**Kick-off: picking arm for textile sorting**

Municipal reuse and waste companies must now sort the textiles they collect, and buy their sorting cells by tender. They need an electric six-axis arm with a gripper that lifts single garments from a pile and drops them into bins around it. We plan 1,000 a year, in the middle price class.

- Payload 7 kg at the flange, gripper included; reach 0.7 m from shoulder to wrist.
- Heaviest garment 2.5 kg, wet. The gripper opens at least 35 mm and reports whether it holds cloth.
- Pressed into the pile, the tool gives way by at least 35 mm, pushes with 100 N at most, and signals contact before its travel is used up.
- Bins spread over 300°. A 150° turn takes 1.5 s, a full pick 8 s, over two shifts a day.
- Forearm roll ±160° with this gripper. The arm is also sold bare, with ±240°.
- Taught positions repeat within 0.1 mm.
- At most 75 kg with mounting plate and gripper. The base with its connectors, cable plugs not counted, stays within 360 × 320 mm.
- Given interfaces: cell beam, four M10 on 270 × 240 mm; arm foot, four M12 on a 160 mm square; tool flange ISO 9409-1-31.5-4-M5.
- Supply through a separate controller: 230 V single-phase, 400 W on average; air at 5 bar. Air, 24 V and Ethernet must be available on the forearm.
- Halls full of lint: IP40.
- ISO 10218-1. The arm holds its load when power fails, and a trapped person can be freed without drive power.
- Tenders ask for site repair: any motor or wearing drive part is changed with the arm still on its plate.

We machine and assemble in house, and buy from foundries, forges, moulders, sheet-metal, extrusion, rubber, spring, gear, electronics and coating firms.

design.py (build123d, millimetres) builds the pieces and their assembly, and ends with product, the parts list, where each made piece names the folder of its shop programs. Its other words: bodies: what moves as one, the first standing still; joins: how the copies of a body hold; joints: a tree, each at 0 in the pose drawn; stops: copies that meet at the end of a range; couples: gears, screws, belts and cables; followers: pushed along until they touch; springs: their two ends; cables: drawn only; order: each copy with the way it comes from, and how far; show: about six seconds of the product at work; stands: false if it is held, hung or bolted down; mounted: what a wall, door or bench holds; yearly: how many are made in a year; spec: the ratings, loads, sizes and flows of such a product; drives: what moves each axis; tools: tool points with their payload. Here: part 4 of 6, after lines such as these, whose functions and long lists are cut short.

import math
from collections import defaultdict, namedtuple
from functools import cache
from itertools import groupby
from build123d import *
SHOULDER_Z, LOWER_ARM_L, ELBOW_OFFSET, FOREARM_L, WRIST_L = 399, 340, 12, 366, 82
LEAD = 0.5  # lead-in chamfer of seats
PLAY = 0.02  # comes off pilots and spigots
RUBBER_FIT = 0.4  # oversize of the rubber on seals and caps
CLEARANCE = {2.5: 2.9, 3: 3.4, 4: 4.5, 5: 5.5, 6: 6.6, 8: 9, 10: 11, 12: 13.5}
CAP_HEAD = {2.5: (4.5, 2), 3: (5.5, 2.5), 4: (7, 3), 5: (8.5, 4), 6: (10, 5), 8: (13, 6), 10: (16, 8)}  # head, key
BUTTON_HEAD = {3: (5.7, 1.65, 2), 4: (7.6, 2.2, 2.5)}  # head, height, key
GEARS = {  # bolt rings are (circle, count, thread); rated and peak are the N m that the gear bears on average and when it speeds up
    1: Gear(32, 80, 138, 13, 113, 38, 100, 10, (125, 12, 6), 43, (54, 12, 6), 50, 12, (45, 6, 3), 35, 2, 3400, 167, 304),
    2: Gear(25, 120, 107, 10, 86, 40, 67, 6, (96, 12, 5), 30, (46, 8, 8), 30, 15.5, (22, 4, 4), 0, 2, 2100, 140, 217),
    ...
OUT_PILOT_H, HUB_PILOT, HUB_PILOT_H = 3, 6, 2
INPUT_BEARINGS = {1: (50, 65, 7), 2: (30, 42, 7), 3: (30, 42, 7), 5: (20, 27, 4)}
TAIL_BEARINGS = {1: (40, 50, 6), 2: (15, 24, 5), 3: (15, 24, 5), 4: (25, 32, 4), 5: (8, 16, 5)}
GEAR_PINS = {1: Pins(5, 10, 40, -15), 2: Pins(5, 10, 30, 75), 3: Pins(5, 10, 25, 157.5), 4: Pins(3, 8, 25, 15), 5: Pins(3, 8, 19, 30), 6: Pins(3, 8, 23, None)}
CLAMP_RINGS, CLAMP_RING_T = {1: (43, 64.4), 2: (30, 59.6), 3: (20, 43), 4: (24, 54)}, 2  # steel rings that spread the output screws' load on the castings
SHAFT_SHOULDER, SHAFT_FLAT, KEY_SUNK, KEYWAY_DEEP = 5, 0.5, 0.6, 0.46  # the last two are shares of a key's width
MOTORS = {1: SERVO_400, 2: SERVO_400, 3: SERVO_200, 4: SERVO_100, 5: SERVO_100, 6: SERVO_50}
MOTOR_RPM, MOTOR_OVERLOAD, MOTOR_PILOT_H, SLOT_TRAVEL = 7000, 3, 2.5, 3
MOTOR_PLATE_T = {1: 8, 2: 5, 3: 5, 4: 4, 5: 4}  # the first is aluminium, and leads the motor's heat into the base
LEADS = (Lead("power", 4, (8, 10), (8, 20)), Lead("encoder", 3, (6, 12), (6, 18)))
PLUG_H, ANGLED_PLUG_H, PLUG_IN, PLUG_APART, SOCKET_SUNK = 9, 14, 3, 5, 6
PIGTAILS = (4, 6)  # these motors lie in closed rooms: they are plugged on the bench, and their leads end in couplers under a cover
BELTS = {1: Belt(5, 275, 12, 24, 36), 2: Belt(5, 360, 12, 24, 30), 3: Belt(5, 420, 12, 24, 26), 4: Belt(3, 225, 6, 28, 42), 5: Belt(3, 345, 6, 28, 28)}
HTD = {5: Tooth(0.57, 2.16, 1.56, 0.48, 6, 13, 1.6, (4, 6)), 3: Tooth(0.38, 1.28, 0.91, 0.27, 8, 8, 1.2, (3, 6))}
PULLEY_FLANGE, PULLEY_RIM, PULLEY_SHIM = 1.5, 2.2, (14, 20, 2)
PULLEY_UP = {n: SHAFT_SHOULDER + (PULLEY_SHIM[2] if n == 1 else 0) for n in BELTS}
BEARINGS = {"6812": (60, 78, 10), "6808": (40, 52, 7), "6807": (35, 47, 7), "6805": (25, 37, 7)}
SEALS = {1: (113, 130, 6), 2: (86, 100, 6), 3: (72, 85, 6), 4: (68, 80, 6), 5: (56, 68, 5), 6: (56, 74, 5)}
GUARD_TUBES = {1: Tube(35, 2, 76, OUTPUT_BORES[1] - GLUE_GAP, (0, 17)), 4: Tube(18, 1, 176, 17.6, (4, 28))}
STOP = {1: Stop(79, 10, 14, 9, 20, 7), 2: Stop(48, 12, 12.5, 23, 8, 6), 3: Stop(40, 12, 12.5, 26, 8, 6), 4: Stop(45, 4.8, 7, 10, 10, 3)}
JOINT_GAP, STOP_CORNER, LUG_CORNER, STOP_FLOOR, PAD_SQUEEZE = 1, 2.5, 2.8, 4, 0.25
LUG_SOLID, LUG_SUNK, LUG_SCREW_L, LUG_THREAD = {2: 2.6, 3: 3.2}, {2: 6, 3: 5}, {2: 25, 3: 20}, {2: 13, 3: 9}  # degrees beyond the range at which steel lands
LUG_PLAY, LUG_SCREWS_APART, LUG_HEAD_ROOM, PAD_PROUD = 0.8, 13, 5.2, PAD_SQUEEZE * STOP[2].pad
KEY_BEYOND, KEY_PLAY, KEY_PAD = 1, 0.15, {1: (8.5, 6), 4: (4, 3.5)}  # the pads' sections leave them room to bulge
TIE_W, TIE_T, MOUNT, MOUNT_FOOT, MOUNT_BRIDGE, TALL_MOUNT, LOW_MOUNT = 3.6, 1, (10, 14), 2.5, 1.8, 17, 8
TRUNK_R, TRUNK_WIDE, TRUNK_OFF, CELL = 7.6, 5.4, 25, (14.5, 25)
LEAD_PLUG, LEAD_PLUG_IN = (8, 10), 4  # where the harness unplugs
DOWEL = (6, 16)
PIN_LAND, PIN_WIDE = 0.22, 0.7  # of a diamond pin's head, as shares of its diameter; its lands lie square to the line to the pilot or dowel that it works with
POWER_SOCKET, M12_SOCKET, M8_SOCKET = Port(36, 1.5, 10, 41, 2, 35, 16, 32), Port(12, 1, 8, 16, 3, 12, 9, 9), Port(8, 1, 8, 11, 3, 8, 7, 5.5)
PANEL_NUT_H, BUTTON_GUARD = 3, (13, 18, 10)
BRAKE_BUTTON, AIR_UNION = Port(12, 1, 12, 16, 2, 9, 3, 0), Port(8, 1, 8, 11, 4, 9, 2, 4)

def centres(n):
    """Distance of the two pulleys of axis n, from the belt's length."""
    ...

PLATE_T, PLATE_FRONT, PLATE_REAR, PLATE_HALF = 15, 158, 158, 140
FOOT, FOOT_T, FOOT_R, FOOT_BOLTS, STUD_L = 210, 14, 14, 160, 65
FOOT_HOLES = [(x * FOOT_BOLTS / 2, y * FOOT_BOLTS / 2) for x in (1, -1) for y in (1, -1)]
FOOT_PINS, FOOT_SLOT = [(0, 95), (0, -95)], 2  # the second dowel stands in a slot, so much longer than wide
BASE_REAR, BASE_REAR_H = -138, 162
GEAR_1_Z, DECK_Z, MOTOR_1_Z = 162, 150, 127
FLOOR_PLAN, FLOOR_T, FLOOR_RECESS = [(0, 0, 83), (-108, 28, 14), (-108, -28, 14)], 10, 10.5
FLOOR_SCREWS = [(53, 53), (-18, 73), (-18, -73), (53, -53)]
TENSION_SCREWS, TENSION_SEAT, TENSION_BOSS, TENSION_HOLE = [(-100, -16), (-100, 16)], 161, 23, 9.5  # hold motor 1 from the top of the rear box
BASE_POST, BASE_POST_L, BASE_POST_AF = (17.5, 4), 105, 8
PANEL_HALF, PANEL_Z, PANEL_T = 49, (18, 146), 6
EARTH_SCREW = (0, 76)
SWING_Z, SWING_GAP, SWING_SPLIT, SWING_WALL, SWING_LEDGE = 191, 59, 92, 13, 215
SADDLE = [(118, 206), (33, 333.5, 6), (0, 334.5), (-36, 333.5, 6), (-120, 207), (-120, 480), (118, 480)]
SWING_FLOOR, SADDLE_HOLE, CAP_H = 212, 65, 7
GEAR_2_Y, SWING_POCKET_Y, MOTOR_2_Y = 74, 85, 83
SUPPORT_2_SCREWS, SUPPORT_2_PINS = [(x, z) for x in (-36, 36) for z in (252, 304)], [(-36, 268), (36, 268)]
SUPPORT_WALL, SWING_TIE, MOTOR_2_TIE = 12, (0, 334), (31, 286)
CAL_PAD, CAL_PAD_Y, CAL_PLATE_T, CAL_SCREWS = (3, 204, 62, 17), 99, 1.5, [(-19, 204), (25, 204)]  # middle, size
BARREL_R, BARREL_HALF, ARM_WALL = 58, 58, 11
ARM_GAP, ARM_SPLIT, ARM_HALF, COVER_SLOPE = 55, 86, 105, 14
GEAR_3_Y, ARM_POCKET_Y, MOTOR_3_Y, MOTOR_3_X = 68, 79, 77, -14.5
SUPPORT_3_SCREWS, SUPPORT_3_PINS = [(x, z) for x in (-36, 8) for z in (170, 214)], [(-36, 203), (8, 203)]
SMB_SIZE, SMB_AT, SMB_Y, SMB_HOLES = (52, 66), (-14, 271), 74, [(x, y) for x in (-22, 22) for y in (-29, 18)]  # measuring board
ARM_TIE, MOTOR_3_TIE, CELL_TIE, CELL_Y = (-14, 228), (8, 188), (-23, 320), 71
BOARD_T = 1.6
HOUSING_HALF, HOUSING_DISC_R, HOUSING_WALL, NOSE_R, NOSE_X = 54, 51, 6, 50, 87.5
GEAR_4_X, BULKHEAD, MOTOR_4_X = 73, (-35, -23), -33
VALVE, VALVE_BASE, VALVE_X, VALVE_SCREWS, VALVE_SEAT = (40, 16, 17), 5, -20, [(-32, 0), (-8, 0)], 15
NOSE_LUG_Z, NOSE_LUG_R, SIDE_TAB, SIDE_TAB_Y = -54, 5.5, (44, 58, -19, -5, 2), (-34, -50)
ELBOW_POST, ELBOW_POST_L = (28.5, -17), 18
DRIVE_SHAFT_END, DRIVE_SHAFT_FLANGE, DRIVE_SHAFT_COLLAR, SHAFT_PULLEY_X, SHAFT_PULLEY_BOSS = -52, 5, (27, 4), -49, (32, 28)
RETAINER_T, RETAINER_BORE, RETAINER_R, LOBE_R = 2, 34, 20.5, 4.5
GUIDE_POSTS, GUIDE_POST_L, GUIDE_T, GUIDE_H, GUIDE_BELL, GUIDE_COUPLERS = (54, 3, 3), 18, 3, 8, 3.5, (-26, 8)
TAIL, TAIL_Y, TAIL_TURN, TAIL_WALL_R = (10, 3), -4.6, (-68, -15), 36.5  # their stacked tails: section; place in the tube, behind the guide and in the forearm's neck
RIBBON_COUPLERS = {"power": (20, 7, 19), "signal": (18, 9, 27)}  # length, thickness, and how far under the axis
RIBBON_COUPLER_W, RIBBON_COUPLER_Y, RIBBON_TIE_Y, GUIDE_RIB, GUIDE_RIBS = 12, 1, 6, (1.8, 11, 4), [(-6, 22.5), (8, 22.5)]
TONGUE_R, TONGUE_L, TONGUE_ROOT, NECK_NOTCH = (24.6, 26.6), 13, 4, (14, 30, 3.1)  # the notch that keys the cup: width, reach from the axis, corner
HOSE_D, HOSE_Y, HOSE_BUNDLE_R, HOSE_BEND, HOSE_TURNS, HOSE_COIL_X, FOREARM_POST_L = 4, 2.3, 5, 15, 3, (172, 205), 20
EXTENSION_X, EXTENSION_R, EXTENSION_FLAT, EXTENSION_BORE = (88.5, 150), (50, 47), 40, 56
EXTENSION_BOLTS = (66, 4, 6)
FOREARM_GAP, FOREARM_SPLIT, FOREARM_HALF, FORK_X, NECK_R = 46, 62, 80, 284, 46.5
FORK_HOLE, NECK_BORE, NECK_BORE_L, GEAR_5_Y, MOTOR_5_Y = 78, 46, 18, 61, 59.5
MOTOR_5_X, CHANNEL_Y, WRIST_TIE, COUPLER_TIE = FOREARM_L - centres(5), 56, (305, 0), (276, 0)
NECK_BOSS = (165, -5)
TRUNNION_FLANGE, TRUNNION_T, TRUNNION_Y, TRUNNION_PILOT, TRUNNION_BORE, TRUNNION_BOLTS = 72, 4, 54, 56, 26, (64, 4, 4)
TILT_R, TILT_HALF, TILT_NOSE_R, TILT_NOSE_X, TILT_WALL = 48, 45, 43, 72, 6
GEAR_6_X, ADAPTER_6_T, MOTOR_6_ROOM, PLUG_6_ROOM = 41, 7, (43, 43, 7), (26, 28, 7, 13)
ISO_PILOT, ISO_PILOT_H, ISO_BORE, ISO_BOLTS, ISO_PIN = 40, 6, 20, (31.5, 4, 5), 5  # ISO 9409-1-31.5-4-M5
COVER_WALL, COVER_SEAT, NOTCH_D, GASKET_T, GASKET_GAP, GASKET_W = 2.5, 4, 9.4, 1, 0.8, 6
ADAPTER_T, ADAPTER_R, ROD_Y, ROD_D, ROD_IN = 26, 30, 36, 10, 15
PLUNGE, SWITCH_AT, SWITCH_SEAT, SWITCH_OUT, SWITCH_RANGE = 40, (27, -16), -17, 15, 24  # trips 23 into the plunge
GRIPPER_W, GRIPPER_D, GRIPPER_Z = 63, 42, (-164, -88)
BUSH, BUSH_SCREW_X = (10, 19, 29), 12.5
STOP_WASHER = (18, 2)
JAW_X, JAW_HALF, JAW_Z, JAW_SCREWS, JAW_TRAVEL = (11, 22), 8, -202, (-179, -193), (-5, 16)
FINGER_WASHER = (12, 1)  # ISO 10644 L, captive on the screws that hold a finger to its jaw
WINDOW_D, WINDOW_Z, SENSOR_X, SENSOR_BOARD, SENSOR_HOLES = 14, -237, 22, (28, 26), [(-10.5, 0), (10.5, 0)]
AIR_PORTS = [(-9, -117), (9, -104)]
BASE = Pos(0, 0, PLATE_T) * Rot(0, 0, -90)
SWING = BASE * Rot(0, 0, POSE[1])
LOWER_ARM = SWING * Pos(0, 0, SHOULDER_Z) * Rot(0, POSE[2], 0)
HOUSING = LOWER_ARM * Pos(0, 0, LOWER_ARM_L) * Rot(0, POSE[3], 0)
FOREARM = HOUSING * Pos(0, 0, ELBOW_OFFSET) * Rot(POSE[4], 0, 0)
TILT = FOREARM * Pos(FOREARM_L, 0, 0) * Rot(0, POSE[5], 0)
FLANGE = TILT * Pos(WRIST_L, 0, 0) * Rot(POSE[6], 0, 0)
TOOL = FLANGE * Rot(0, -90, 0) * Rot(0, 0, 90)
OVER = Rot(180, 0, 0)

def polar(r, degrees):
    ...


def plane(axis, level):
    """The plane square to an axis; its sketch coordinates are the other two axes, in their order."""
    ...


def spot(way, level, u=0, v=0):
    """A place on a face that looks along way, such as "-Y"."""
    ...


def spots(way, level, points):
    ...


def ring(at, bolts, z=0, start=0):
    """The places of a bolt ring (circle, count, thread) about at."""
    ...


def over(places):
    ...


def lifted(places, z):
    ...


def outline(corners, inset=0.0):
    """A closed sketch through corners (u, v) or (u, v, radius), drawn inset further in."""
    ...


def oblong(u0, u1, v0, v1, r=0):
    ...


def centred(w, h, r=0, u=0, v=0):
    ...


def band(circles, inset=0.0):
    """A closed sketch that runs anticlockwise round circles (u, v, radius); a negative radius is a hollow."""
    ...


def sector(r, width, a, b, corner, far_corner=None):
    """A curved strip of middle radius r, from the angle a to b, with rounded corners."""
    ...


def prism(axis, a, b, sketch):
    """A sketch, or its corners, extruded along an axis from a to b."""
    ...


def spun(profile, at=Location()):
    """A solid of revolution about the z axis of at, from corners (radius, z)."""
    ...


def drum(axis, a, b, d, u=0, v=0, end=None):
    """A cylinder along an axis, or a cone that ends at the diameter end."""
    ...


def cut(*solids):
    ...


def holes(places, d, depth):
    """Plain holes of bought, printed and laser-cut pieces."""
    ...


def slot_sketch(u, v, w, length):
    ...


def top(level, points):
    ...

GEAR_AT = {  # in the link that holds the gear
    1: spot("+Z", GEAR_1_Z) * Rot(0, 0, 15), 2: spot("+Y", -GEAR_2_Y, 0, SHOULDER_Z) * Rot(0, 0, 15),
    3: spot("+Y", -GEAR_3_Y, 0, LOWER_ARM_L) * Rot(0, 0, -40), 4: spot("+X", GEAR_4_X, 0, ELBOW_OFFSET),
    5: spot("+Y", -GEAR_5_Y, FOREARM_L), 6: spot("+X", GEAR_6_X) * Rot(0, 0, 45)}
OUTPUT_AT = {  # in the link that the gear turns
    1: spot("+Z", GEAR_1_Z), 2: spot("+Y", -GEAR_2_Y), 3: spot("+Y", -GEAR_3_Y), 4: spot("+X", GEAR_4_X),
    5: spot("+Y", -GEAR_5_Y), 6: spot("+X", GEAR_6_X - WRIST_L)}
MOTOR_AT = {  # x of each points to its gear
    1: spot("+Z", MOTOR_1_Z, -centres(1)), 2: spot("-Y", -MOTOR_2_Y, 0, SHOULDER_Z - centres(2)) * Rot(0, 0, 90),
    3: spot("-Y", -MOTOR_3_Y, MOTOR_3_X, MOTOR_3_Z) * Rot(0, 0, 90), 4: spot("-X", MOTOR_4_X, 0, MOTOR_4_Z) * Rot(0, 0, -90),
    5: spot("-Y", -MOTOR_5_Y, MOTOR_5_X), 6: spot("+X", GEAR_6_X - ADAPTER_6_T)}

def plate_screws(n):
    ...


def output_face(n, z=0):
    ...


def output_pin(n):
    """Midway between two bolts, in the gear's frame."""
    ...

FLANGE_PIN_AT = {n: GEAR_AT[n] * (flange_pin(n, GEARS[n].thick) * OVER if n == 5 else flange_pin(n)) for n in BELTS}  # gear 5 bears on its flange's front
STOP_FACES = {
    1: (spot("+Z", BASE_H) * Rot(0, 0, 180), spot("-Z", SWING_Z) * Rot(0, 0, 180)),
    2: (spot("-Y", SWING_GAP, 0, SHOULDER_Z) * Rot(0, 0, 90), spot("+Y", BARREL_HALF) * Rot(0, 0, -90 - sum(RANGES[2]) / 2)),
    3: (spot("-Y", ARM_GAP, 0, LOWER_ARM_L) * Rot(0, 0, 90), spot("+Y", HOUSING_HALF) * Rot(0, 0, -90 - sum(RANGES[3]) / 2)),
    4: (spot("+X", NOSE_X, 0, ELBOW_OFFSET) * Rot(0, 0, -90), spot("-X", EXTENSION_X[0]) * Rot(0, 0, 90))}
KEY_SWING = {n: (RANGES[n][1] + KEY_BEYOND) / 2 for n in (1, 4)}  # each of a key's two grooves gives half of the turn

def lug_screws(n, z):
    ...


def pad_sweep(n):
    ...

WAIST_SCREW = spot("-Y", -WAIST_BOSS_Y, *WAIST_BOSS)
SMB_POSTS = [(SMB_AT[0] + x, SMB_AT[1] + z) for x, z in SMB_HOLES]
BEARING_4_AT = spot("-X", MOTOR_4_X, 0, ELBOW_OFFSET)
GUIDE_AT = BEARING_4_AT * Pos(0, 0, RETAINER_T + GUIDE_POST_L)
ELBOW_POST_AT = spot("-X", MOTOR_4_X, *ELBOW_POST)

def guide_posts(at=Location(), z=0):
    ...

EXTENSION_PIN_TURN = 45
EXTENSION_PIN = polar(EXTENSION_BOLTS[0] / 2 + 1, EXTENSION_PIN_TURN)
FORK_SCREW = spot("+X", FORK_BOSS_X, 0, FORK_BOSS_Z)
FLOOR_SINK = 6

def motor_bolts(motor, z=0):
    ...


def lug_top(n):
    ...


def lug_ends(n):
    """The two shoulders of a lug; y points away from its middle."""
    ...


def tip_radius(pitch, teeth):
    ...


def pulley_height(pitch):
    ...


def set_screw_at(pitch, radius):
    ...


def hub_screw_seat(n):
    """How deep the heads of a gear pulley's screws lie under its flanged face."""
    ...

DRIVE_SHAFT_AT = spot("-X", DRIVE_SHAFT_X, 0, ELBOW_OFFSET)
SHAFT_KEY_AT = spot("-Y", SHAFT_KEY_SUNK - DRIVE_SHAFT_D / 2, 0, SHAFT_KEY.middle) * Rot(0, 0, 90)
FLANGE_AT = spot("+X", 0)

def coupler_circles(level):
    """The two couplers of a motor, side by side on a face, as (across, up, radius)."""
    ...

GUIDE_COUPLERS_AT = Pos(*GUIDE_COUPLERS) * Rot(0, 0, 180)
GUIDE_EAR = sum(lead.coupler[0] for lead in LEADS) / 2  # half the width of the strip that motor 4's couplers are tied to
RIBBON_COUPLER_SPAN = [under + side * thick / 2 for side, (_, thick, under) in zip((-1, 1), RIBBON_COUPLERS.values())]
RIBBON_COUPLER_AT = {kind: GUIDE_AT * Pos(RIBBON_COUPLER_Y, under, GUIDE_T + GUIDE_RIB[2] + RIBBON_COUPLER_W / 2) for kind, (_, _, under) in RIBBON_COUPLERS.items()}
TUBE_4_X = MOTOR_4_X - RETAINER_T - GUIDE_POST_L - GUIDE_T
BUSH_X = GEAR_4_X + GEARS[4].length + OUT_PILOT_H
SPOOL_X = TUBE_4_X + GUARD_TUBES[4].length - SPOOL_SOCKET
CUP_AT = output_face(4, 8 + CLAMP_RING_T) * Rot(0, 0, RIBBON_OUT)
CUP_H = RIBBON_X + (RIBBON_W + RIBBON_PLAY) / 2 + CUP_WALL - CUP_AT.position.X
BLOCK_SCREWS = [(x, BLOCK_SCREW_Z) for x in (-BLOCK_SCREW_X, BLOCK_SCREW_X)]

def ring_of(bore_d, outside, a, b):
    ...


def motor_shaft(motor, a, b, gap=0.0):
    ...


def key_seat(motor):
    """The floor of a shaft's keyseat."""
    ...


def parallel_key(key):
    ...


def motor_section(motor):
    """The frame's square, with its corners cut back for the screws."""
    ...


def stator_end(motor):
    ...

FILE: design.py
def motor_seal(motor):
    return seal_ring(*motor.seal, Pos(0, 0, MOTOR_PILOT_H - motor.seal[2]))


def motor_rotor(motor):
    end = stator_end(motor)
    with BuildPart() as part:
        add(drum("Z", motor.encoder_l / 2 - motor.length, MOTOR_PILOT_H + 1, motor.shaft - PLAY))
        add(drum("Z", end + 3.05, -motor.flange - 3.05, motor.frame / 2))
        add(drum("Z", end - motor.brake_l / 2 - 1.5, end - motor.brake_l / 2 + 1.5, motor.frame * 0.65))  # brake disc
        if motor.key:
            add(drum("Z", MOTOR_PILOT_H + 0.5, SHAFT_SHOULDER, motor.shaft + 3))
            add(drum("Z", SHAFT_SHOULDER, motor.shaft_l, motor.shaft - PLAY))
            cut(parallel_key(motor.key).moved(key_seat(motor)))
        else:
            add(motor_shaft(motor, MOTOR_PILOT_H + 1, motor.shaft_l))
    return part.part


def motor_brake(motor):
    end = stator_end(motor)
    with BuildPart() as part:
        add(prism("Z", end - motor.brake_l, end, motor_section(motor)))
        cut(drum("Z", end - motor.brake_l, end, motor.shaft + 1), drum("Z", end - motor.brake_l / 2 - 1.7, end - motor.brake_l / 2 + 1.7, motor.frame * 0.65 + 1))
    return part.part


def plug_places(motor):
    """The power socket and the encoder's socket, on the flat of the end cap."""
    return spots("+X", motor.frame / 2 - SOCKET_SUNK, [(y, motor.encoder_l / 2 - motor.length) for y in (-PLUG_APART, PLUG_APART)])


def motor_plug(lead, high=PLUG_H):
    """One corner is its key. An angled plug stands above the frame, and its lead leaves toward the flange."""
    x, y = (size / 2 for size in lead.plug)
    return prism("Z", -PLUG_IN, high - PLUG_IN, [(-x, -y), (x, -y), (x, y - 2), (x - 2, y), (-x, y)])


def motor_encoder(motor):
    a, b = -motor.length, motor.encoder_l - motor.length
    with BuildPart() as part:
        add(drum("Z", a, b, motor.frame * 0.9))
        cut(prism("Z", a, b, oblong(motor.frame / 2 - SOCKET_SUNK, 40, -40, 40)), drum("Z", (a + b) / 2 - 1, b, motor.shaft + 1))
        cut(*[motor_plug(lead).moved(p) for lead, p in zip(LEADS, plug_places(motor))])
    return part.part


def timing_belt(n):
    """x runs from the motor's pulley to the gear's; the teeth are left off"""
    b = BELTS[n]
    wheels = [(0, 0, tip_radius(b.pitch, b.small)), (centres(n), 0, tip_radius(b.pitch, b.large))]
    return prism("Z", 0, b.width, band(wheels, -HTD[b.pitch].back)) - prism("Z", 0, b.width, band(wheels))


def bearing_ring(name, outer):
    d, big, w = BEARINGS[name]
    track = (d + 0.32 * (big - d)) / 2
    return spun(oblong(track + 0.05, big / 2, 0, w, 0.3) if outer else oblong(d / 2, track, 0, w, 0.3))


def support_bearing_ring(name, outer):
    """The balls are drawn as a ridge of the inner ring, which runs in the outer ring's deep groove"""
    d, big, w = BEARINGS[name]
    track, rim, ball = (d + 0.32 * (big - d)) / 2 + 0.05 * outer, (big if outer else d) / 2, (big - d) / 6
    return spun([(rim, 0, 0.3), (rim, w, 0.3), (track, w), (track, w / 2 + ball), (track + ball, w / 2), (track, w / 2 - ball), (track, 0)])


def seal_ring(shaft, seat, w, at=Location()):
    d, big = shaft - RUBBER_FIT, seat + RUBBER_FIT
    return spun([(big / 2, 0), (big / 2, w), (big / 2 - 1.5, w), (big / 2 - 1.5, 1.5), (d / 2 + 2.2, 1.5), (d / 2 + 1.2, w - 1.5), (d / 2, w - 1.5), (d / 2, w - 2.5), (d / 2 + 1, 0)], at)


def lip_seal(n):
    return seal_ring(*SEALS[n])


def hexagon(across, a, b):
    return prism("Z", a, b, [polar(across / math.sqrt(3), 60 * k) for k in range(6)])


def shank(m, length):
    return [(m / 2, 0), (m / 2, 0.12 * m - length), (0.38 * m, -length), (0, -length)]


def cap_screw(m, length):
    head, key = CAP_HEAD[m]
    return spun([(0, m), (0.45 * head, m), (head / 2, 0.9 * m), (head / 2, 0), *shank(m, length)]) - hexagon(key, 0.45 * m, m)


def make_finger_screw():
    """A cap screw with its captive washer, drawn as one"""
    d, t = FINGER_WASHER
    return cap_screw(4, 12) + drum("Z", -t, 0, d)


def button_screw(m, length):
    head, high, key = BUTTON_HEAD[m]
    return spun([(0, high), (0.25 * head, high), (0.455 * head, 0.4 * high), (head / 2, 0.15 * high), (head / 2, 0), *shank(m, length)]) - hexagon(key, 0.35 * high, high)


def tapping_screw(d, length):
    head, high = round(1.9 * d, 1), round(0.8 * d, 1)
    body = spun([(0, high), (0.3 * head, high), (head / 2, 0.55 * high), (head / 2, 0), (d / 2, 0), (d / 2, d - length), (0.15 * d, -length), (0, -length)])
    return body - [prism("Z", 0.4 * high, high, centred(*size)) for size in ((d, 0.25 * d), (0.25 * d, d))]


def set_screw(m, length):
    return spun([(0, 0), *shank(m, length)]) - hexagon(m / 2, -m / 2, 0)


def dowel_pin(d, length):
    return spun([(0, 0), (0.4 * d, 0), (d / 2, 0.1 * d), (d / 2, length - 0.1 * d), (0.4 * d, length), (0, length)])


def diamond_pin(d, length):
    """A round shank that is pressed in, and a head that bears only along y, on two lands."""
    r, land, middle = (d - PLAY) / 2, PIN_LAND * d / 2, length / 2
    y = math.sqrt(r**2 - land**2)
    with BuildPart() as part:
        add(spun([(0, 0), (0.4 * d, 0), (d / 2, 0.1 * d), (d / 2, middle), (r, middle), (r, length - 0.15 * d), (0.35 * d, length), (0, length)]))
        cut(*[prism("Z", middle, length, [(s * PIN_WIDE * d / 2, 0), (s * land, y), (s * land, d), (s * d, d), (s * d, -d), (s * land, -d), (s * land, -y)]) for s in (1, -1)])
    return part.part


EARTH_LUG_T, EARTH_LUG_L = 0.8, 13


def make_earth_lug():
    return prism("Z", 0, EARTH_LUG_T, slot_sketch(2.5, 0, 8, 5)) + drum("X", 6, EARTH_LUG_L, 3.6, 0, 1.9) - drum("Z", 0, EARTH_LUG_T, 4.3)


def make_stud():
    return drum("Z", -STUD_L, 0, 12)


def make_foot_washer():
    return ring_of(13, 24, 0, 2.5)


def make_foot_nut():
    return hexagon(18, 0, 10.8) & spun([(6, 0), (9, 0), (10.5, 1.2), (10.5, 9.6), (9, 10.8), (6, 10.8)])


def make_pulley_shim():
    return ring_of(*PULLEY_SHIM[:2], 0, PULLEY_SHIM[2])


def make_base_post():
    return hexagon(BASE_POST_AF, 0, BASE_POST_L) - drum("Z", 0, 12, 5)


def tie_post(length):
    return hexagon(5.5, 0, length) + drum("Z", -6, 0, 3)


def make_forearm_post():
    return tie_post(FOREARM_POST_L) - drum("Z", FOREARM_POST_L - 8, FOREARM_POST_L, 3)


def make_guide_post():
    return hexagon(5.5, 0, GUIDE_POST_L) + drum("Z", -8, 0, 3) - drum("Z", GUIDE_POST_L - 8, GUIDE_POST_L, 3)


def tie_mount(high):
    """A saddle on one screw; the tie passes along x under its bridge."""
    with BuildPart() as part:
        add(prism("Z", 0, high, centred(*MOUNT, 1)))
        cut(prism("Z", high - MOUNT_BRIDGE - TIE_T - 0.4, high - MOUNT_BRIDGE, centred(2 * MOUNT[0], TIE_W + 0.6)))
        holes(top(high, [(0, 0)]), 6.2, high - MOUNT_FOOT)
        holes(top(high, [(0, 0)]), CLEARANCE[3], high)
    return part.part


def cable_tie(axis, circles):
    """A tie drawn tight round circles; its head is left off"""
    return prism(axis, -TIE_W / 2, TIE_W / 2, band(circles, -TIE_T)) - prism(axis, -TIE_W / 2, TIE_W / 2, band(circles))


def mount_tie(high, *circles):
    x, z = MOUNT[0] / 2, high - MOUNT_BRIDGE + 0.5
    return cable_tie("Y", [(-x, z, 0.5), (x, z, 0.5), *circles])


def make_trunk_tie():
    return mount_tie(TALL_MOUNT, (TRUNK_WIDE, TRUNK_OFF, TRUNK_R), (-TRUNK_WIDE, TRUNK_OFF, TRUNK_R))


def make_cell_tie():
    return mount_tie(LOW_MOUNT, (0, LOW_MOUNT + CELL[0] / 2, CELL[0] / 2))


def make_wrist_tie():
    return mount_tie(LOW_MOUNT, (3.5, LOW_MOUNT + 1.7, 2.5), (-3.5, LOW_MOUNT + 1.7, 2.5))


def make_lead_tie():
    x, z = MOUNT[0] / 2, TALL_MOUNT
    return mount_tie(z, (x, z, 0.3), (0, z + 2.5, 2.5), (-x, z, 0.3))


def make_coupler_tie():
    return mount_tie(LOW_MOUNT, *coupler_circles(LOW_MOUNT))


def make_guide_tie():
    return cable_tie("Y", [(-GUIDE_EAR + 0.2, 0.2, 0.3), (GUIDE_EAR - 0.2, 0.2, 0.3), *[(x, z, r + 0.1) for x, z, r in coupler_circles(GUIDE_T)]])


def make_forearm_tie():
    return mount_tie(LOW_MOUNT, (0, LOW_MOUNT + HOSE_BUNDLE_R, HOSE_BUNDLE_R))


def square_tie(axis, u0, u1, v0, v1):
    return cable_tie(axis, oblong(u0 + 0.2, u1 - 0.2, v0 + 0.2, v1 - 0.2, 0.3))


def make_ribbon_tie():
    """Round the harness guide and the flat cables' couplers."""
    return square_tie("X", *RIBBON_COUPLER_SPAN, 0, GUIDE_T + GUIDE_RIB[2] + RIBBON_COUPLER_W)


def make_cup_tie():
    """Round the cup's tongue and the flat cables' tails."""
    return square_tie("Z", TONGUE_R[0] - TAIL[1], TONGUE_R[1] - 0.1, 0.1 - TAIL[0] / 2, TAIL[0] / 2 - 0.1)


def motor_tie(motor):
    """Round the motor's brake and its two leads."""
    corners = [(x - math.copysign(0.2, x), y - math.copysign(0.2, y), 0.3) for x, y, *rounded in motor_section(motor) if not rounded]
    return cable_tie("Z", [*[((motor.frame + lead.d) / 2, y, lead.d / 2) for lead, y in zip(LEADS, (-PLUG_APART, PLUG_APART))], *corners])


def lead_coupler(lead):
    """A plug and its socket, mated"""
    d, length = lead.coupler
    return drum("Y", -length / 2, length / 2, d)


def ribbon_coupler(kind):
    """The plug of round leads and the socket of flat cables, mated"""
    return prism("Z", -RIBBON_COUPLER_W / 2, RIBBON_COUPLER_W / 2, centred(*RIBBON_COUPLERS[kind][:2]))


def make_lead_plug():
    return drum("Z", -LEAD_PLUG_IN, LEAD_PLUG[1] - LEAD_PLUG_IN, LEAD_PLUG[0])


def make_base_tie():
    return cable_tie("Z", [(*BASE_POST, BASE_POST_AF / math.sqrt(3)), (-TRUNK_WIDE, 0, TRUNK_R), (TRUNK_WIDE, 0, TRUNK_R)])


OVER_TRUNK = [(20.3, 3), (20, -1)]  # where motor 4's leads lie in the elbow's tie: up from its post, and to the left


def make_elbow_tie():
    """Round its post, the trunk and motor 4's leads beyond it."""
    trunk, leads = (TRUNK_R + 3.2, 0.8, TRUNK_R + 0.2), [(*place, lead.d / 2) for place, lead in zip(OVER_TRUNK, LEADS)]
    return cable_tie("Z", [(0, 0, 5.5 / math.sqrt(3)), trunk, *leads[::-1], trunk])


def make_encoder_cell():
    return drum("Y", -CELL[1] / 2, CELL[1] / 2, CELL[0], 0, LOW_MOUNT + CELL[0] / 2)


LUG_PAD = (STOP[2].width - LUG_PLAY, lug_top(2) - JOINT_GAP - STOP[2].land)


def make_stop_pad():
    (w, h), back = LUG_PAD, PAD_PROUD - STOP[2].pad
    return prism("Z", 0, h, [(-w / 2, back), (w / 2, back), (w / 2, PAD_PROUD, 2), (-w / 2, PAD_PROUD, 2)])


def key_pad(n):
    """A length of bar, as it lies bent in the end of its groove."""
    wide, high = KEY_PAD[n]
    return prism("Z", -high / 2, high / 2, sector(STOP[n].radius, wide, 0, pad_sweep(n), 0.3, min(STOP_CORNER, wide / 2) - 0.05))


def make_plunge_buffer():
    return spun([(0, -7), (2.5, -7), (2.5, 0), (5, 0), (5, PLUNGE_BUFFER_H, 1), (0, PLUNGE_BUFFER_H)])


def cap_plug(hole):
    """A steel cup under 0.8 of rubber, drawn as one body"""
    r = (hole + RUBBER_FIT) / 2
    return spun([(0, 0), (r, 0), (r, 1 - CAP_H), (r - LEAD, -CAP_H), (r - 2, -CAP_H), (r - 2, -2), (0, -2)])


def panel_nut(port):
    return hexagon(port.m + 3, 0, PANEL_NUT_H) - drum("Z", 0, PANEL_NUT_H, port.m)


def panel_port(port):
    with BuildPart() as part:
        add(drum("Z", -port.length, 0, port.m))
        add(hexagon(port.collar * 0.88, 0, port.collar_h))
        add(drum("Z", port.collar_h, port.collar_h + port.nose_l, port.nose))
        if port.bore:
            holes([Pos(0, 0, port.collar_h + port.nose_l)], port.bore, port.length + 6 if port is AIR_UNION else port.nose_l - 1)
        if port is M12_SOCKET:
            holes([Pos(0, 0, -port.length) * OVER], LEAD_PLUG[0], LEAD_PLUG_IN)
        if port is BRAKE_BUTTON:
            add(ring_of(*BUTTON_GUARD[:2], 0, BUTTON_GUARD[2]))
    return part.part


def make_motor_socket():
    """Goes in from behind, so that the harness keeps it; z = 0 is the panel's outer face."""
    p = POWER_SOCKET
    end = p.length - PANEL_T
    return spun([(0, -PANEL_T - p.collar_h), (p.collar / 2, -PANEL_T - p.collar_h), (p.collar / 2, -PANEL_T), (p.m / 2, -PANEL_T), (p.m / 2, end),
                 (p.nose / 2, end), (p.nose / 2, end + p.nose_l), (p.bore / 2, end + p.nose_l), (p.bore / 2, end + 1), (0, end + 1)])


def plug_nut(port):
    """The knurled nut of a round plug; z = 0 is the socket's collar."""
    r = port.nose / 2
    return spun([(r, 1.5), (r + 2.2, 1.5), (r + 2.7, 2), (r + 2.7, port.nose_l + 4), (r + 2.2, port.nose_l + 4.5), (0, port.nose_l + 4.5), (0, port.nose_l), (r, port.nose_l)])


PLUG_REACH = 54


def plug_grip(port):
    a, r = port.nose_l + 4.5, 7.2
    return spun([(0, a), (r, a), (r, PLUG_REACH - 14), (r - 1.2, PLUG_REACH - 13), (r - 1.2, PLUG_REACH - 1), (r - 2.2, PLUG_REACH), (0, PLUG_REACH)])


def make_angled_plug_grip():
    a = M8_SOCKET.nose_l + 4.5
    return drum("Z", a, a + 18, 11) + drum("X", 0, 20, 9, 0, a + 12, 7)


def air_elbow(stem):
    """A push-in elbow for 4 mm tube that leaves along x."""
    with BuildPart() as part:
        add(drum("Z", -4, 0, stem))
        add(drum("Z", 0, 11, 9))
        add(drum("X", 0, 17, 8.6, 0, 6))
        cut(drum("X", 0, 17, 4, 0, 6), drum("Z", -4, 6, 2.5))
    return part.part


VALVE_PORTS = [(y, z) for z in (12.5, 4.5) for y in (-4, 4)]  # supply and exhaust above, the gripper's two below


def make_valve():
    length, w, h = VALVE
    with BuildPart() as part:
        add(prism("X", VALVE_X - length / 2, VALVE_X + length / 2, centred(w, h, 1.5, 0, h / 2)))
        add(prism("X", -12, -4, oblong(-13, -6, 4, 12, 1)))  # pressure switch
        add([drum("X", VALVE_X, VALVE_X + length / 2 + 6, 7, *p) for p in VALVE_PORTS])
        cut(*[drum("X", VALVE_X + length / 2, VALVE_X + length, 4, *p) for p in VALVE_PORTS])
        add(prism("Z", -VALVE_BASE, 1, centred(length, w - 2, 0, VALVE_X)))  # sub-base
        holes(top(h, VALVE_SCREWS), 6.2, h + VALVE_BASE - VALVE_SEAT)
        holes(top(h, VALVE_SCREWS), CLEARANCE[3], h + VALVE_BASE)
    return part.part


def jaw_runner(grow, a, b):
    z = GRIPPER_Z[0]
    return prism("X", a, b, outline([(-JAW_HALF, z - 1), (JAW_HALF, z - 1), (JAW_HALF, z + 4), (13, z + 4), (13, z + 9), (-13, z + 9), (-13, z + 4), (-JAW_HALF, z + 4)], -grow))


def make_gripper_body():
    (low, high), w, d = GRIPPER_Z, GRIPPER_W / 2, GRIPPER_D / 2
    with BuildPart() as part:
        add(prism("Z", low, high, centred(GRIPPER_W, GRIPPER_D, 1.5)))
        cut(jaw_runner(0.04, -w, w))
        cut(*[prism("Z", low + 8, low + 16, oblong(*sorted((s * (8 + JAW_TRAVEL[0]), s * (12 + JAW_TRAVEL[1]))), -4, 4)) for s in (1, -1)])  # the jaws' lugs end here
        cut(*[prism("Z", low + 12, high, centred(4, 3, 0, s * w, y)) for s in (1, -1) for y in (-17, 17)])  # switch grooves
        holes([Pos(0, 0, high)], 34, 2)
        holes(spots("-Y", -d, BLOCK_SCREWS) + spots("+Y", d, BLOCK_SCREWS), 5, 12)
        holes([p for s in "+-" for p in spots(s + "Y", int(s + "1") * d, [(-16, low + 7), (16, low + 7)])], 6, 2)
        holes(spots("-X", -w, AIR_PORTS), 5, 6)
    return part.part


def make_gripper_jaw():
    z = GRIPPER_Z[0]
    with BuildPart() as part:
        add(prism("Z", JAW_Z, z, oblong(*JAW_X, -JAW_HALF, JAW_HALF)))
        add(jaw_runner(0, 6, JAW_X[1]))
        add(prism("Z", z + 8, z + 15, oblong(8, 12, -3.5, 3.5)))
        holes(spots("+X", JAW_X[1], [(0, v) for v in JAW_SCREWS]), 4, JAW_X[1] - JAW_X[0])
    return part.part


JAW_SWITCH_AT = Pos(-GRIPPER_W / 2, -17, GRIPPER_Z[1] - 8)


def make_jaw_switch():
    return prism("Z", -22, 0, centred(4, 3))


def make_linear_bush():
    return ring_of(BUSH[0] + PLAY, BUSH[1], -BUSH[2], 0)


def make_stop_washer():
    return ring_of(5.3, STOP_WASHER[0], 0, STOP_WASHER[1])


def make_window():
    return drum("Z", -2, 0, WINDOW_D)


PLUNGE_BUFFER_H = -GRIPPER_Z[1] - ADAPTER_T - PLUNGE + 2  # reaches into the gripper's centring recess


def make_plunge_switch():
    return drum("Z", -ADAPTER_T - SWITCH_SEAT - 3, SWITCH_OUT, 5) + hexagon(7, 0, 2.5)


# ================================================================ where every piece goes, in the order of assembly
LINKS = {"base": BASE, "swing": SWING, "lower arm": LOWER_ARM, "housing": HOUSING, "forearm": FOREARM, "tilt body": TILT, "flange": FLANGE}
CHAIN = list(LINKS)  # axis n joins CHAIN[n - 1] and CHAIN[n]
FRAMES = {**LINKS, "swing stop key": BASE, "stop key": HOUSING, "gripper": TOOL, "left jaw": TOOL, "right jaw": TOOL}
FRAMES.update({f"{part} {n}": LINKS[CHAIN[n - 1]] for n in GEARS for part in ("rotor", "gear input")})
PLACES, BODIES, JOINS, TIES, NAMED = defaultdict(list), defaultdict(list, base=[]), [], [], {}
HERE = Location()
ON_TOOL = FLANGE.inverse() * TOOL


def world(body, at):
    return [round(v, 4) for v in (FRAMES[body] * at).position]


def up(body, at):
    return [round(v, 6) for v in Plane(FRAMES[body] * at).z_dir]


def put(piece, body, *places):
    """Copies of a piece on a body; gives their names."""
    first = len(PLACES[piece]) + 1
    PLACES[piece] += [FRAMES[body] * p for p in places]
    names = [f"{piece}-{first + k}" for k in range(len(places))]
    BODIES[body] += names
    return names


def step(names, body=None, way=None, travel=40):
    """These copies come in along -z of way."""
    return [{"put": names, "from": up(body, way), "travel": travel} if way is not None else {"put": names}]


def fit(piece, body, places, way=HERE, travel=40, press=None, how="press"):
    """Puts copies that come in along -z of their places, turned by way; press: the copy that they are pressed into."""
    names = put(piece, body, *places)
    JOINS.extend([name, press, how] for name in names if press)
    return step(names, body, places[0] * way, travel)


def screws(body, places, m, length, grip=0, kind="Screw"):
    return fit(f"{kind} {'' if kind == 'Tapping screw' else 'M'}{m}x{length}", body, lifted(places, grip), travel=length + 1)


def aside(name, steps, body, way, travel):
    """A group that is built on the bench and then fitted as one."""
    return [{"group": name, "steps": steps}, *step(["@" + name], body, way, travel)]


def gear_pin_step(n, body, at, seat):
    return diamond(body, at, seat, *GEAR_PINS[n][:2])


def flange_pin_step(n, casting):
    return gear_pin_step(n, CHAIN[n - 1], FLANGE_PIN_AT[n], casting)


def output_pin_step(n, link):
    return gear_pin_step(n, CHAIN[n], OUTPUT_AT[n] * output_pin(n) * OVER, link)

def gear_steps(n):
    """Gear n as it is bought, with the pulley on its input."""
    g, at, fixed, turned = GEARS[n], GEAR_AT[n], CHAIN[n - 1], CHAIN[n]
    shaft = f"gear input {n}" if n in BELTS else f"rotor {n}"
    parts = (put(f"Circular spline {n}", fixed, at) + put(f"Roller bearing outer ring {n}", fixed, at) + put(f"Roller bearing inner ring {n}", turned, OUTPUT_AT[n])
             + put(f"Flexspline {n}", turned, OUTPUT_AT[n]) + put(f"Wave generator {n}", shaft, MOTOR_AT[n] * Pos(0, 0, ADAPTER_6_T) if n == 6 else at))
    parts += put(f"Input bearing {n}", fixed, at) if n in INPUT_BEARINGS else []
    parts += put(f"Tail bearing {n}", turned, OUTPUT_AT[n]) if n in TAIL_BEARINGS else []
    parts += put(f"Input seal {n}", turned, OUTPUT_AT[n]) if g.hollow else []
    steps = step(parts)
    if n == 4:
        steps += fit("Drive shaft", shaft, [DRIVE_SHAFT_AT], travel=10)
        for place in ring(DRIVE_SHAFT_AT, g.hub_bolts, DRIVE_SHAFT_FLANGE):  # these come from the side, since their heads don't pass the shaft's collar
            moves = [[round(by * v, 3) for v in up(shaft, place * way)] for by, way in ((13, HERE), (30, Rot(0, 90, 0)))]
            steps.append({"put": put("Screw M3x12", shaft, place), "path": moves})
    elif n in BELTS:
        h = pulley_height(BELTS[n].pitch)
        wheel = at * Pos(0, 0, -g.hub_l - h)
        if n == 1:  # motor 1 stands the same way up as its gear, so this pulley has its flange toward the gear
            steps += fit("Gear pulley 1", shaft, [wheel * Pos(0, 0, h) * OVER], travel=10)
        else:
            steps += fit(f"Gear pulley {n}", shaft, [wheel], OVER, 10)
        steps += screws(shaft, over(ring(wheel, g.hub_bolts)), g.hub_bolts[2], {1: 20, 2: 16, 3: 16, 5: 12}[n], -hub_screw_seat(n))
    if n == 1:  # the tube comes up through the input shaft, and its shoulder lands on the output ring
        steps += fit("Guard tube 1", turned, [output_face(n, OUT_PILOT_H - GUARD_TUBES[n].length)], OVER, GUARD_TUBES[n].length + 5, "Roller bearing inner ring 1-1", "glue")
    return steps


def tie_level(motor):
    return motor.encoder_l - motor.length + TIE_W


def motor_steps(n):
    """Motor n with its plugs, plate, key and pulley."""
    motor, at, link, rotor = MOTORS[n], MOTOR_AT[n], CHAIN[n - 1], f"rotor {n}"
    size, m = f"Motor {motor.watts} W", motor.bolts[2]
    parts = put(f"{size} stator", link, at) + put(f"{size} rotor", rotor, at) + put(f"{size} brake", link, at) + put(f"{size} encoder", link, at)
    parts += put(f"{size} seal", link, at) if motor.seal else []
    NAMED[f"motor {n}"] = parts
    steps = step(parts)
    for lead, place in zip(LEADS, plug_places(motor)):
        steps += fit(f"{'Angled' if n in PIGTAILS else 'Straight'} {lead.name} plug", link, [at * place], travel=8, press=parts[3])
    if n in PIGTAILS:
        steps += tie_now(f"Motor {n} tie", link, at * Pos(0, 0, tie_level(motor)), parts[2])
    steps += fit({1: "Motor plate 1", 2: "Motor plate 2", 3: "Motor plate 3", 6: "Motor 6 adapter"}.get(n, "Wrist motor plate"), link, [at], travel=25)
    steps += screws(link, over([at * p for p in motor_bolts(motor)]), m, {1: 14, 4: 10, 5: 10}.get(n, 12), motor.flange)
    if n in BELTS:
        pitch, wheel = BELTS[n].pitch, at * Pos(0, 0, PULLEY_UP[n])
        steps += fit("Pulley shim", rotor, [at * Pos(0, 0, SHAFT_SHOULDER)], travel=20) if n == 1 else []
        steps += fit("Arm motor key" if pitch == 5 else "Wrist motor key", rotor, [at * key_seat(motor)], travel=6)
        steps += fit("Arm motor pulley" if pitch == 5 else "Wrist motor pulley", rotor, [wheel], travel=20)
        NAMED[f"pulley {n}"] = steps[-1]["put"][0]
        m, length = HTD[pitch].set_screw
        steps += screws(rotor, [wheel * set_screw_at(pitch, motor.shaft / 2 + (1 - KEY_SUNK) * motor.key.width + length)], m, length, kind="Set screw")
    return steps


def belt_step(n):
    b, link = BELTS[n], CHAIN[n - 1]
    at = MOTOR_AT[n] * Rot(0, 0, math.degrees(math.asin(MOTOR_3_X / centres(3))) if n == 3 else 0) * Pos(0, 0, PULLEY_UP[n] + PULLEY_FLANGE + (HTD[b.pitch].face - b.width) / 2)
    names = put(f"Belt {n}", link, at)
    return step(names, link, at, 20) if n == 1 else [{"put": names, "in_place": "wound"}]  # belt 1 rides up on its motor, onto the gear pulley's open end


def drive_steps(n):
    """Slides motor n into its link, screws its plate down and lays the belt on."""
    link, m = CHAIN[n - 1], MOTORS[n].bolts[2]
    return aside(f"motor {n}", motor_steps(n), link, MOTOR_AT[n], 150) + screws(link, plate_screws(n), m, 12, MOTOR_PLATE_T[n]) + belt_step(n)


def seat_steps(n, casting, mouth):
    """The diamond pin and the lip seal of the link that gear n turns."""
    return output_pin_step(n, casting) + fit(f"Lip seal {n}", CHAIN[n], [output_face(n, -mouth)], OVER, 10, casting)


def bearing_step(name, n, at, casting, shaft_body):
    """A ball bearing in the seat at; its inner ring stays with shaft_body. Only the outer ring is pressed, and only if a casting is named."""
    place = at * Pos(0, 0, -BEARINGS[name][2])
    outer, inner = put(f"Bearing {name} outer", CHAIN[n], place), put(f"Bearing {name} inner", shaft_body, FRAMES[shaft_body].inverse() * FRAMES[CHAIN[n]] * place)
    JOINS.extend([[outer[0], casting, "press"]] if casting else [])
    return step(outer + inner, CHAIN[n], at, 25)


def lug_steps(n):
    link, at = CHAIN[n], STOP_FACES[n][1]
    steps = fit(f"Stop lug {n}", link, [at], travel=15) + screws(link, [at * p for p in lug_screws(n, lug_top(n) - LUG_HEAD_ROOM)], 5, LUG_SCREW_L[n])
    return steps + fit("Stop pad", link, [at * p for p in lug_ends(n)], travel=15, press=f"Stop lug {n}-1", how="glue")


KEYS = {1: "Swing stop key", 4: "Stop key"}
KEY_PADS = {1: "Swing stop pad", 4: "Roll stop pad"}


def key_pad_step(n, moving, casting):
    s, link = STOP[n], CHAIN[n - 1 + moving]
    at = STOP_FACES[n][moving] * Pos(0, 0, KEY_PAD[n][1] / 2 - s.depth)
    return fit(KEY_PADS[n], link, [at * flip * Rot(0, 0, KEY_SWING[n] + s.half) for flip in (HERE, OVER)], travel=15, press=casting, how="glue")


def key_step(n):
    """The key is set into the fixed link's groove with grease."""
    return fit(KEYS[n], KEYS[n].lower(), [STOP_FACES[n][0]], travel=15)


def tie_now(tie, body, at, *held):
    names = put(tie, body, at)
    JOINS.extend([names[0], other, "tie"] for other in held)
    return [{"put": names, "in_place": "tied"}]


def tie_later(*what):
    """The harness's ties are drawn tight when all of it lies in the arm."""
    TIES.extend(tie_now(*what))


def mount_steps(body, at, mount, tie, loads=()):
    """A tie mount, its screw, and the tie round the harness or round loads (piece, place)."""
    steps = fit(mount, body, [at]) + screws(body, [at], 3, 8, MOUNT_FOOT, "Button screw")
    laid = [fit(load, body, [at * place])[0] for load, place in loads]
    tie_later(tie, body, at, *[s["put"][0] for s in (steps[0], *laid)])
    return steps + laid


def couplers(level):
    return [(f"{lead.name.capitalize()} coupler", Pos(x, 0, z)) for lead, (x, z, _) in zip(LEADS, coupler_circles(level))]


def output_screws(n, web, length, travel=0):
    """The screws of a gear's output, on their clamp ring if that is given a way in."""
    steps = fit(f"Clamp ring {n}", CHAIN[n], [output_face(n, web)], travel=travel) if travel else []
    return steps + screws(CHAIN[n], ring(output_face(n), GEARS[n].out_bolts), GEARS[n].out_bolts[2], length, web + (CLAMP_RING_T if travel else 0))


def gear_screws(n, length):
    g = GEARS[n]
    return screws(CHAIN[n - 1], ring(GEAR_AT[n], g.bolts), g.bolts[2], length, g.thick)


def dowels(body, places, casting):
    return fit("Dowel 6x16", body, lifted(places, -DOWEL[1] / 2), travel=DOWEL[1], press=casting)


def diamond(body, at, casting, d=DOWEL[0], length=DOWEL[1]):
    """A diamond pin; x of at runs to its pilot or dowel."""
    return fit(f"Diamond pin {d}x{length}", body, lifted([at], -length / 2), travel=length, press=casting)


def support_pins(body, gap, places, casting):
    first, second = spots("+Y", gap, places)
    return dowels(body, [first], casting) + diamond(body, second, casting)


def side_cover(body, side, name, gasket_name, split, places, turned=HERE):
    way, level = ("-Y", -split) if side == "Right" else ("+Y", split)
    out = spot(way, level)
    seal = Location(plane("Y", -split if side == "Right" else split + GASKET_T))
    steps = step(put(gasket_name, body, seal), body, out) + step(put(f"{side} {name}", body, turned), body, out)
    return steps + screws(body, spots(way, level, places), 4, 12, GASKET_GAP + COVER_SEAT, "Button screw")


EARTH_AT = spot("+X", BASE_REAR, *EARTH_SCREW) * Rot(0, 0, 90)


def base_steps():
    floor = FLOOR_RECESS - FLOOR_T
    bottom = step(put("Floor plate", "base", Pos(0, 0, floor))) + fit("Base post", "base", top(FLOOR_RECESS, [BASE_POST]))
    bottom += screws("base", spots("-Z", floor + FLOOR_SINK, [BASE_POST]), 5, 12)
    base = step(put("Base", "base", HERE)) + flange_pin_step(1, "Base-1") + key_pad_step(1, False, "Base-1")
    base += aside("gear 1", gear_steps(1), "base", GEAR_AT[1], 90) + gear_screws(1, 25)
    base += aside("motor 1", motor_steps(1) + belt_step(1), "base", OVER, 170)
    base += fit("Tension washer", "base", top(TENSION_SEAT, TENSION_SCREWS)) + screws("base", top(TENSION_SEAT, TENSION_SCREWS), 5, 35, STOP_WASHER[1])
    base += aside("floor", bottom, "base", OVER, 130) + screws("base", spots("-Z", floor + FLOOR_SINK, FLOOR_SCREWS), 5, 12)
    tie_later("Base tie", "base", Pos(0, 0, FLOOR_RECESS + BASE_POST_L - TIE_W), "Base post-1")
    steps = step(put("Mounting plate", "base", Pos(0, 0, -PLATE_T))) + dowels("base", top(0, FOOT_PINS), "Mounting plate-1")
    steps += fit("Stud", "base", top(STUD_L - PLATE_T + 1, FOOT_HOLES), travel=20) + aside("base", base, "base", HERE, 80)
    return steps + fit("Foot washer", "base", top(FOOT_T, FOOT_HOLES), travel=45) + fit("Foot nut", "base", top(FOOT_T + 2.5, FOOT_HOLES), travel=45)


def swing_steps():
    mouth = GEAR_1_Z + GEARS[1].length - SWING_Z
    swing = step(put("Swing", "swing", HERE)) + seat_steps(1, "Swing-1", mouth) + key_pad_step(1, True, "Swing-1")
    swing += support_pins("swing", SWING_GAP, SUPPORT_2_PINS, "Swing-1") + flange_pin_step(2, "Swing-1")
    swing += fit("Calibration plate", "swing", [Location(plane("Y", -CAL_PAD_Y))]) + screws("swing", spots("-Y", -CAL_PAD_Y, CAL_SCREWS), 3, 8, CAL_PLATE_T, "Button screw")
    steps = key_step(1) + aside("swing", swing, "swing", HERE, 40) + output_screws(1, SWING_FLOOR - SWING_Z - mouth, 25, 140)
    steps += fit("Saddle cap", "swing", [spot("+Z", SADDLE[1][1] - 2)], press="Swing-1")
    return steps + aside("gear 2", gear_steps(2), "swing", GEAR_AT[2], 60) + gear_screws(2, 20)


def support_steps(n, name, gap, places, trunk_at, lead_at):
    """The support's spigot slides into its bearing."""
    link = CHAIN[n - 1]
    steps = fit(name, link, [HERE], spot("+Y", 0), 60) + screws(link, spots("+Y", gap, places), 6, 25, SUPPORT_WALL)
    for tie, place in (("Trunk tie", trunk_at), ("Lead tie", lead_at)):
        steps += mount_steps(link, spot("+Y", gap + SUPPORT_WALL, *place), "Tall tie mount", tie)
    return steps


def lower_arm_steps():
    arm = step(put("Lower arm", "lower arm", HERE)) + seat_steps(2, "Lower arm-1", BARREL_HALF + GEARS[2].length - GEAR_2_Y)
    arm += bearing_step("6812", 2, spot("+Y", BARREL_HALF), "Lower arm-1", "swing") + lug_steps(2)
    arm += support_pins("lower arm", ARM_GAP, SUPPORT_3_PINS, "Lower arm-1") + flange_pin_step(3, "Lower arm-1")
    arm += screws("lower arm", [WAIST_SCREW], 4, 6, 0, "Button screw")
    steps = aside("lower arm", arm, "lower arm", spot("+Y", 0), 180) + output_screws(2, 12, 25, 90)
    steps += support_steps(2, "Swing support", SWING_GAP, SUPPORT_2_SCREWS, SWING_TIE, MOTOR_2_TIE) + drive_steps(2)
    return steps + aside("gear 3", gear_steps(3), "lower arm", GEAR_AT[3], 60) + gear_screws(3, 20)


CELL_AT = spot("+Y", CELL_Y, *CELL_TIE)
SMB_PLACE = Location(Plane((SMB_AT[0], SMB_Y, SMB_AT[1]), (-1, 0, 0), (0, 1, 0)))


def housing_steps():
    housing = step(put("Elbow housing", "housing", HERE)) + seat_steps(3, "Elbow housing-1", HOUSING_HALF + GEARS[3].length - GEAR_3_Y)
    housing += lug_steps(3) + flange_pin_step(4, "Elbow housing-1") + key_pad_step(4, False, "Elbow housing-1") + fit("Elbow post", "housing", [ELBOW_POST_AT], travel=25)
    housing += screws("housing", [spot("+X", NOSE_X, 0, NOSE_LUG_Z)], 4, 6, 0, "Button screw")
    housing += bearing_step("6805", 3, BEARING_4_AT, "Elbow housing-1", "gear input 4") + fit("Bearing retainer", "housing", [BEARING_4_AT], travel=25)
    housing += fit("Guide post", "housing", guide_posts(BEARING_4_AT, RETAINER_T), travel=30)
    board = fit("Measuring board", "lower arm", [SMB_PLACE]) + screws("lower arm", spots("+Y", SMB_Y, SMB_POSTS), 3, 8, BOARD_T)
    board += mount_steps("lower arm", CELL_AT, "Low tie mount", "Cell tie", [("Encoder cell", HERE)])
    steps = aside("housing", housing, "housing", spot("+Y", 0), 150) + output_screws(3, 9, 20, 90)
    steps += bearing_step("6808", 3, spot("+Y", HOUSING_HALF), "Elbow housing-1", "lower arm")
    steps += support_steps(3, "Arm support", ARM_GAP, SUPPORT_3_SCREWS, ARM_TIE, MOTOR_3_TIE) + board + drive_steps(3)
    steps += aside("gear 4", gear_steps(4), "housing", GEAR_AT[4], 160) + gear_screws(4, 16)
    JOINS.append(["Bearing 6805 inner-1", "Drive shaft-1", "glue"])
    wheel = spot("+X", SHAFT_PULLEY_X, 0, ELBOW_OFFSET) * Rot(0, 0, 90)
    steps += fit("Shaft key", "gear input 4", [DRIVE_SHAFT_AT * SHAFT_KEY_AT], travel=6) + fit("Shaft pulley", "gear input 4", [wheel], OVER, 25, "Drive shaft-1", "glue")
    steps += fit("Circlip", "gear input 4", [wheel * OVER], travel=10, press="Drive shaft-1", how="snap")
    tie_later("Elbow tie", "housing", ELBOW_POST_AT * Pos(0, 0, ELBOW_POST_L - TIE_W) * Rot(0, 0, -90), "Elbow post-1")
    return steps + drive_steps(4) + guide_steps()


def guide_steps():
    """The guide with its tube goes in from behind, once belt 4 lies on; motor 4's couplers are mated on its back."""
    guide = step(put("Harness guide", "housing", GUIDE_AT)) + fit("Guard tube 4", "housing", [spot("+X", TUBE_4_X, 0, ELBOW_OFFSET)], travel=10, press="Harness guide-1")
    steps = aside("guide", guide, "housing", GUIDE_AT, GUARD_TUBES[4].length + 5) + screws("housing", guide_posts(GUIDE_AT), 3, 8, GUIDE_T, "Button screw")
    mated = [fit(name, "housing", [GUIDE_AT * GUIDE_COUPLERS_AT * place])[0] for name, place in couplers(GUIDE_T)]
    tie_later("Guide tie", "housing", GUIDE_AT * GUIDE_COUPLERS_AT, "Harness guide-1", *[s["put"][0] for s in mated])
    return steps + mated


def ribbon_steps():
    """The spool comes with the flat cables wound on it. Their rear tails are drawn through the guard tube to their couplers, and the cup goes on with axis 4 at zero.
    The front tails pass its floor with bare contacts; their plugs' housings are clipped on after."""
    steps = fit("Harness spool", "housing", [spot("+X", SPOOL_X, 0, ELBOW_OFFSET)], press="Guard tube 4-1") + fit("Harness cup", "forearm", [CUP_AT])
    steps += tie_now("Cup tie", "forearm", CUP_AT * Pos(0, 0, CUP_H + TONGUE_L - TIE_W), "Harness cup-1")
    mated = [fit(f"Ribbon {kind} coupler", "housing", [at])[0] for kind, at in RIBBON_COUPLER_AT.items()]
    tie_later("Ribbon tie", "housing", GUIDE_AT * Pos(RIBBON_TIE_Y, 0), "Harness guide-1", *[s["put"][0] for s in mated])
    return steps + mated


def forearm_steps():
    rear, front = EXTENSION_X
    extension = step(put("Extension", "forearm", HERE)) + seat_steps(4, "Extension-1", GEAR_4_X + GEARS[4].length - rear) + diamond("forearm", spot("+X", front, *EXTENSION_PIN) * Rot(0, 0, EXTENSION_PIN_TURN), "Extension-1")
    extension += key_pad_step(4, True, "Extension-1")
    steps = key_step(4) + aside("extension", extension, "forearm", spot("+X", 0), 40) + fit("Harness bush", "forearm", [spot("+X", BUSH_X)], travel=60)
    steps += output_screws(4, 8, 20, 50) + ribbon_steps()
    forearm = step(put("Forearm", "forearm", HERE)) + flange_pin_step(5, "Forearm-1") + screws("forearm", [FORK_SCREW], 3, 5, 0, "Button screw")
    steps += aside("forearm", forearm, "forearm", spot("+X", 0), 40) + screws("forearm", ring(spot("+X", front), EXTENSION_BOLTS), EXTENSION_BOLTS[2], 20, 10)
    steps += screws("forearm", [spot("-Y", -NECK_R - 3, NECK_BOSS[0])], 4, 6, 0, "Button screw")
    return steps + fit("Fork cap", "forearm", [spot("+X", FORK_X - 0.5)], press="Forearm-1")


COUPLER_AT = spot("+Y", CHANNEL_Y, *COUPLER_TIE) * Rot(0, 0, 90)


def wrist_steps():
    g, seat = GEARS[5], spot("-Y", TRUNNION_Y, FOREARM_L)
    tilt = step(put("Tilt body", "tilt body", HERE)) + seat_steps(5, "Tilt body-1", TILT_HALF + g.length - GEAR_5_Y) + bearing_step("6807", 5, spot("+Y", TILT_HALF), "Tilt body-1", "forearm")
    steps = aside("tilt body", tilt, "forearm", spot("+X", 0), 110)
    steps += aside("gear 5", gear_steps(5), "forearm", GEAR_AT[5] * OVER, 50) + screws("forearm", over(ring(GEAR_AT[5], g.bolts)), g.bolts[2], 14) + output_screws(5, 5.5, 12)
    steps += fit("Trunnion", "forearm", [seat], OVER) + screws("forearm", over(ring(seat, TRUNNION_BOLTS, 0, 45)), 4, 12, TRUNNION_T)
    JOINS.append(["Wave generator 6-1", "Motor 50 W rotor-1", "glue"])
    unit = motor_steps(6) + step(gear_steps(6)[0]["put"], "tilt body", GEAR_AT[6], 20)
    steps += aside("axis 6", unit, "tilt body", GEAR_AT[6], 130) + gear_screws(6, 20) + fit("Lip seal 6", "tilt body", [spot("-X", TILT_NOSE_X)], OVER, 20, "Tilt body-1")
    flange = step(put("Tool flange", "flange", FLANGE_AT)) + output_pin_step(6, "Tool flange-1")
    steps += aside("flange", flange, "flange", FLANGE_AT, 40) + screws("flange", ring(FLANGE_AT, GEARS[6].out_bolts), 3, 12, -ISO_PILOT_H - 3.2)
    steps += mount_steps("forearm", COUPLER_AT, "Low tie mount", "Coupler tie", couplers(LOW_MOUNT))
    return steps + drive_steps(5) + mount_steps("forearm", spot("+Y", CHANNEL_Y, *WRIST_TIE) * Rot(0, 0, 90), "Low tie mount", "Wrist tie")


def lead_plug_steps(body, places, sockets):
    """The harness plugs into the back of these sockets."""
    return [s for p, socket in zip(places, sockets) for s in fit("Lead plug", body, [p * Pos(0, 0, -M12_SOCKET.length) * OVER], travel=8, press=socket)]
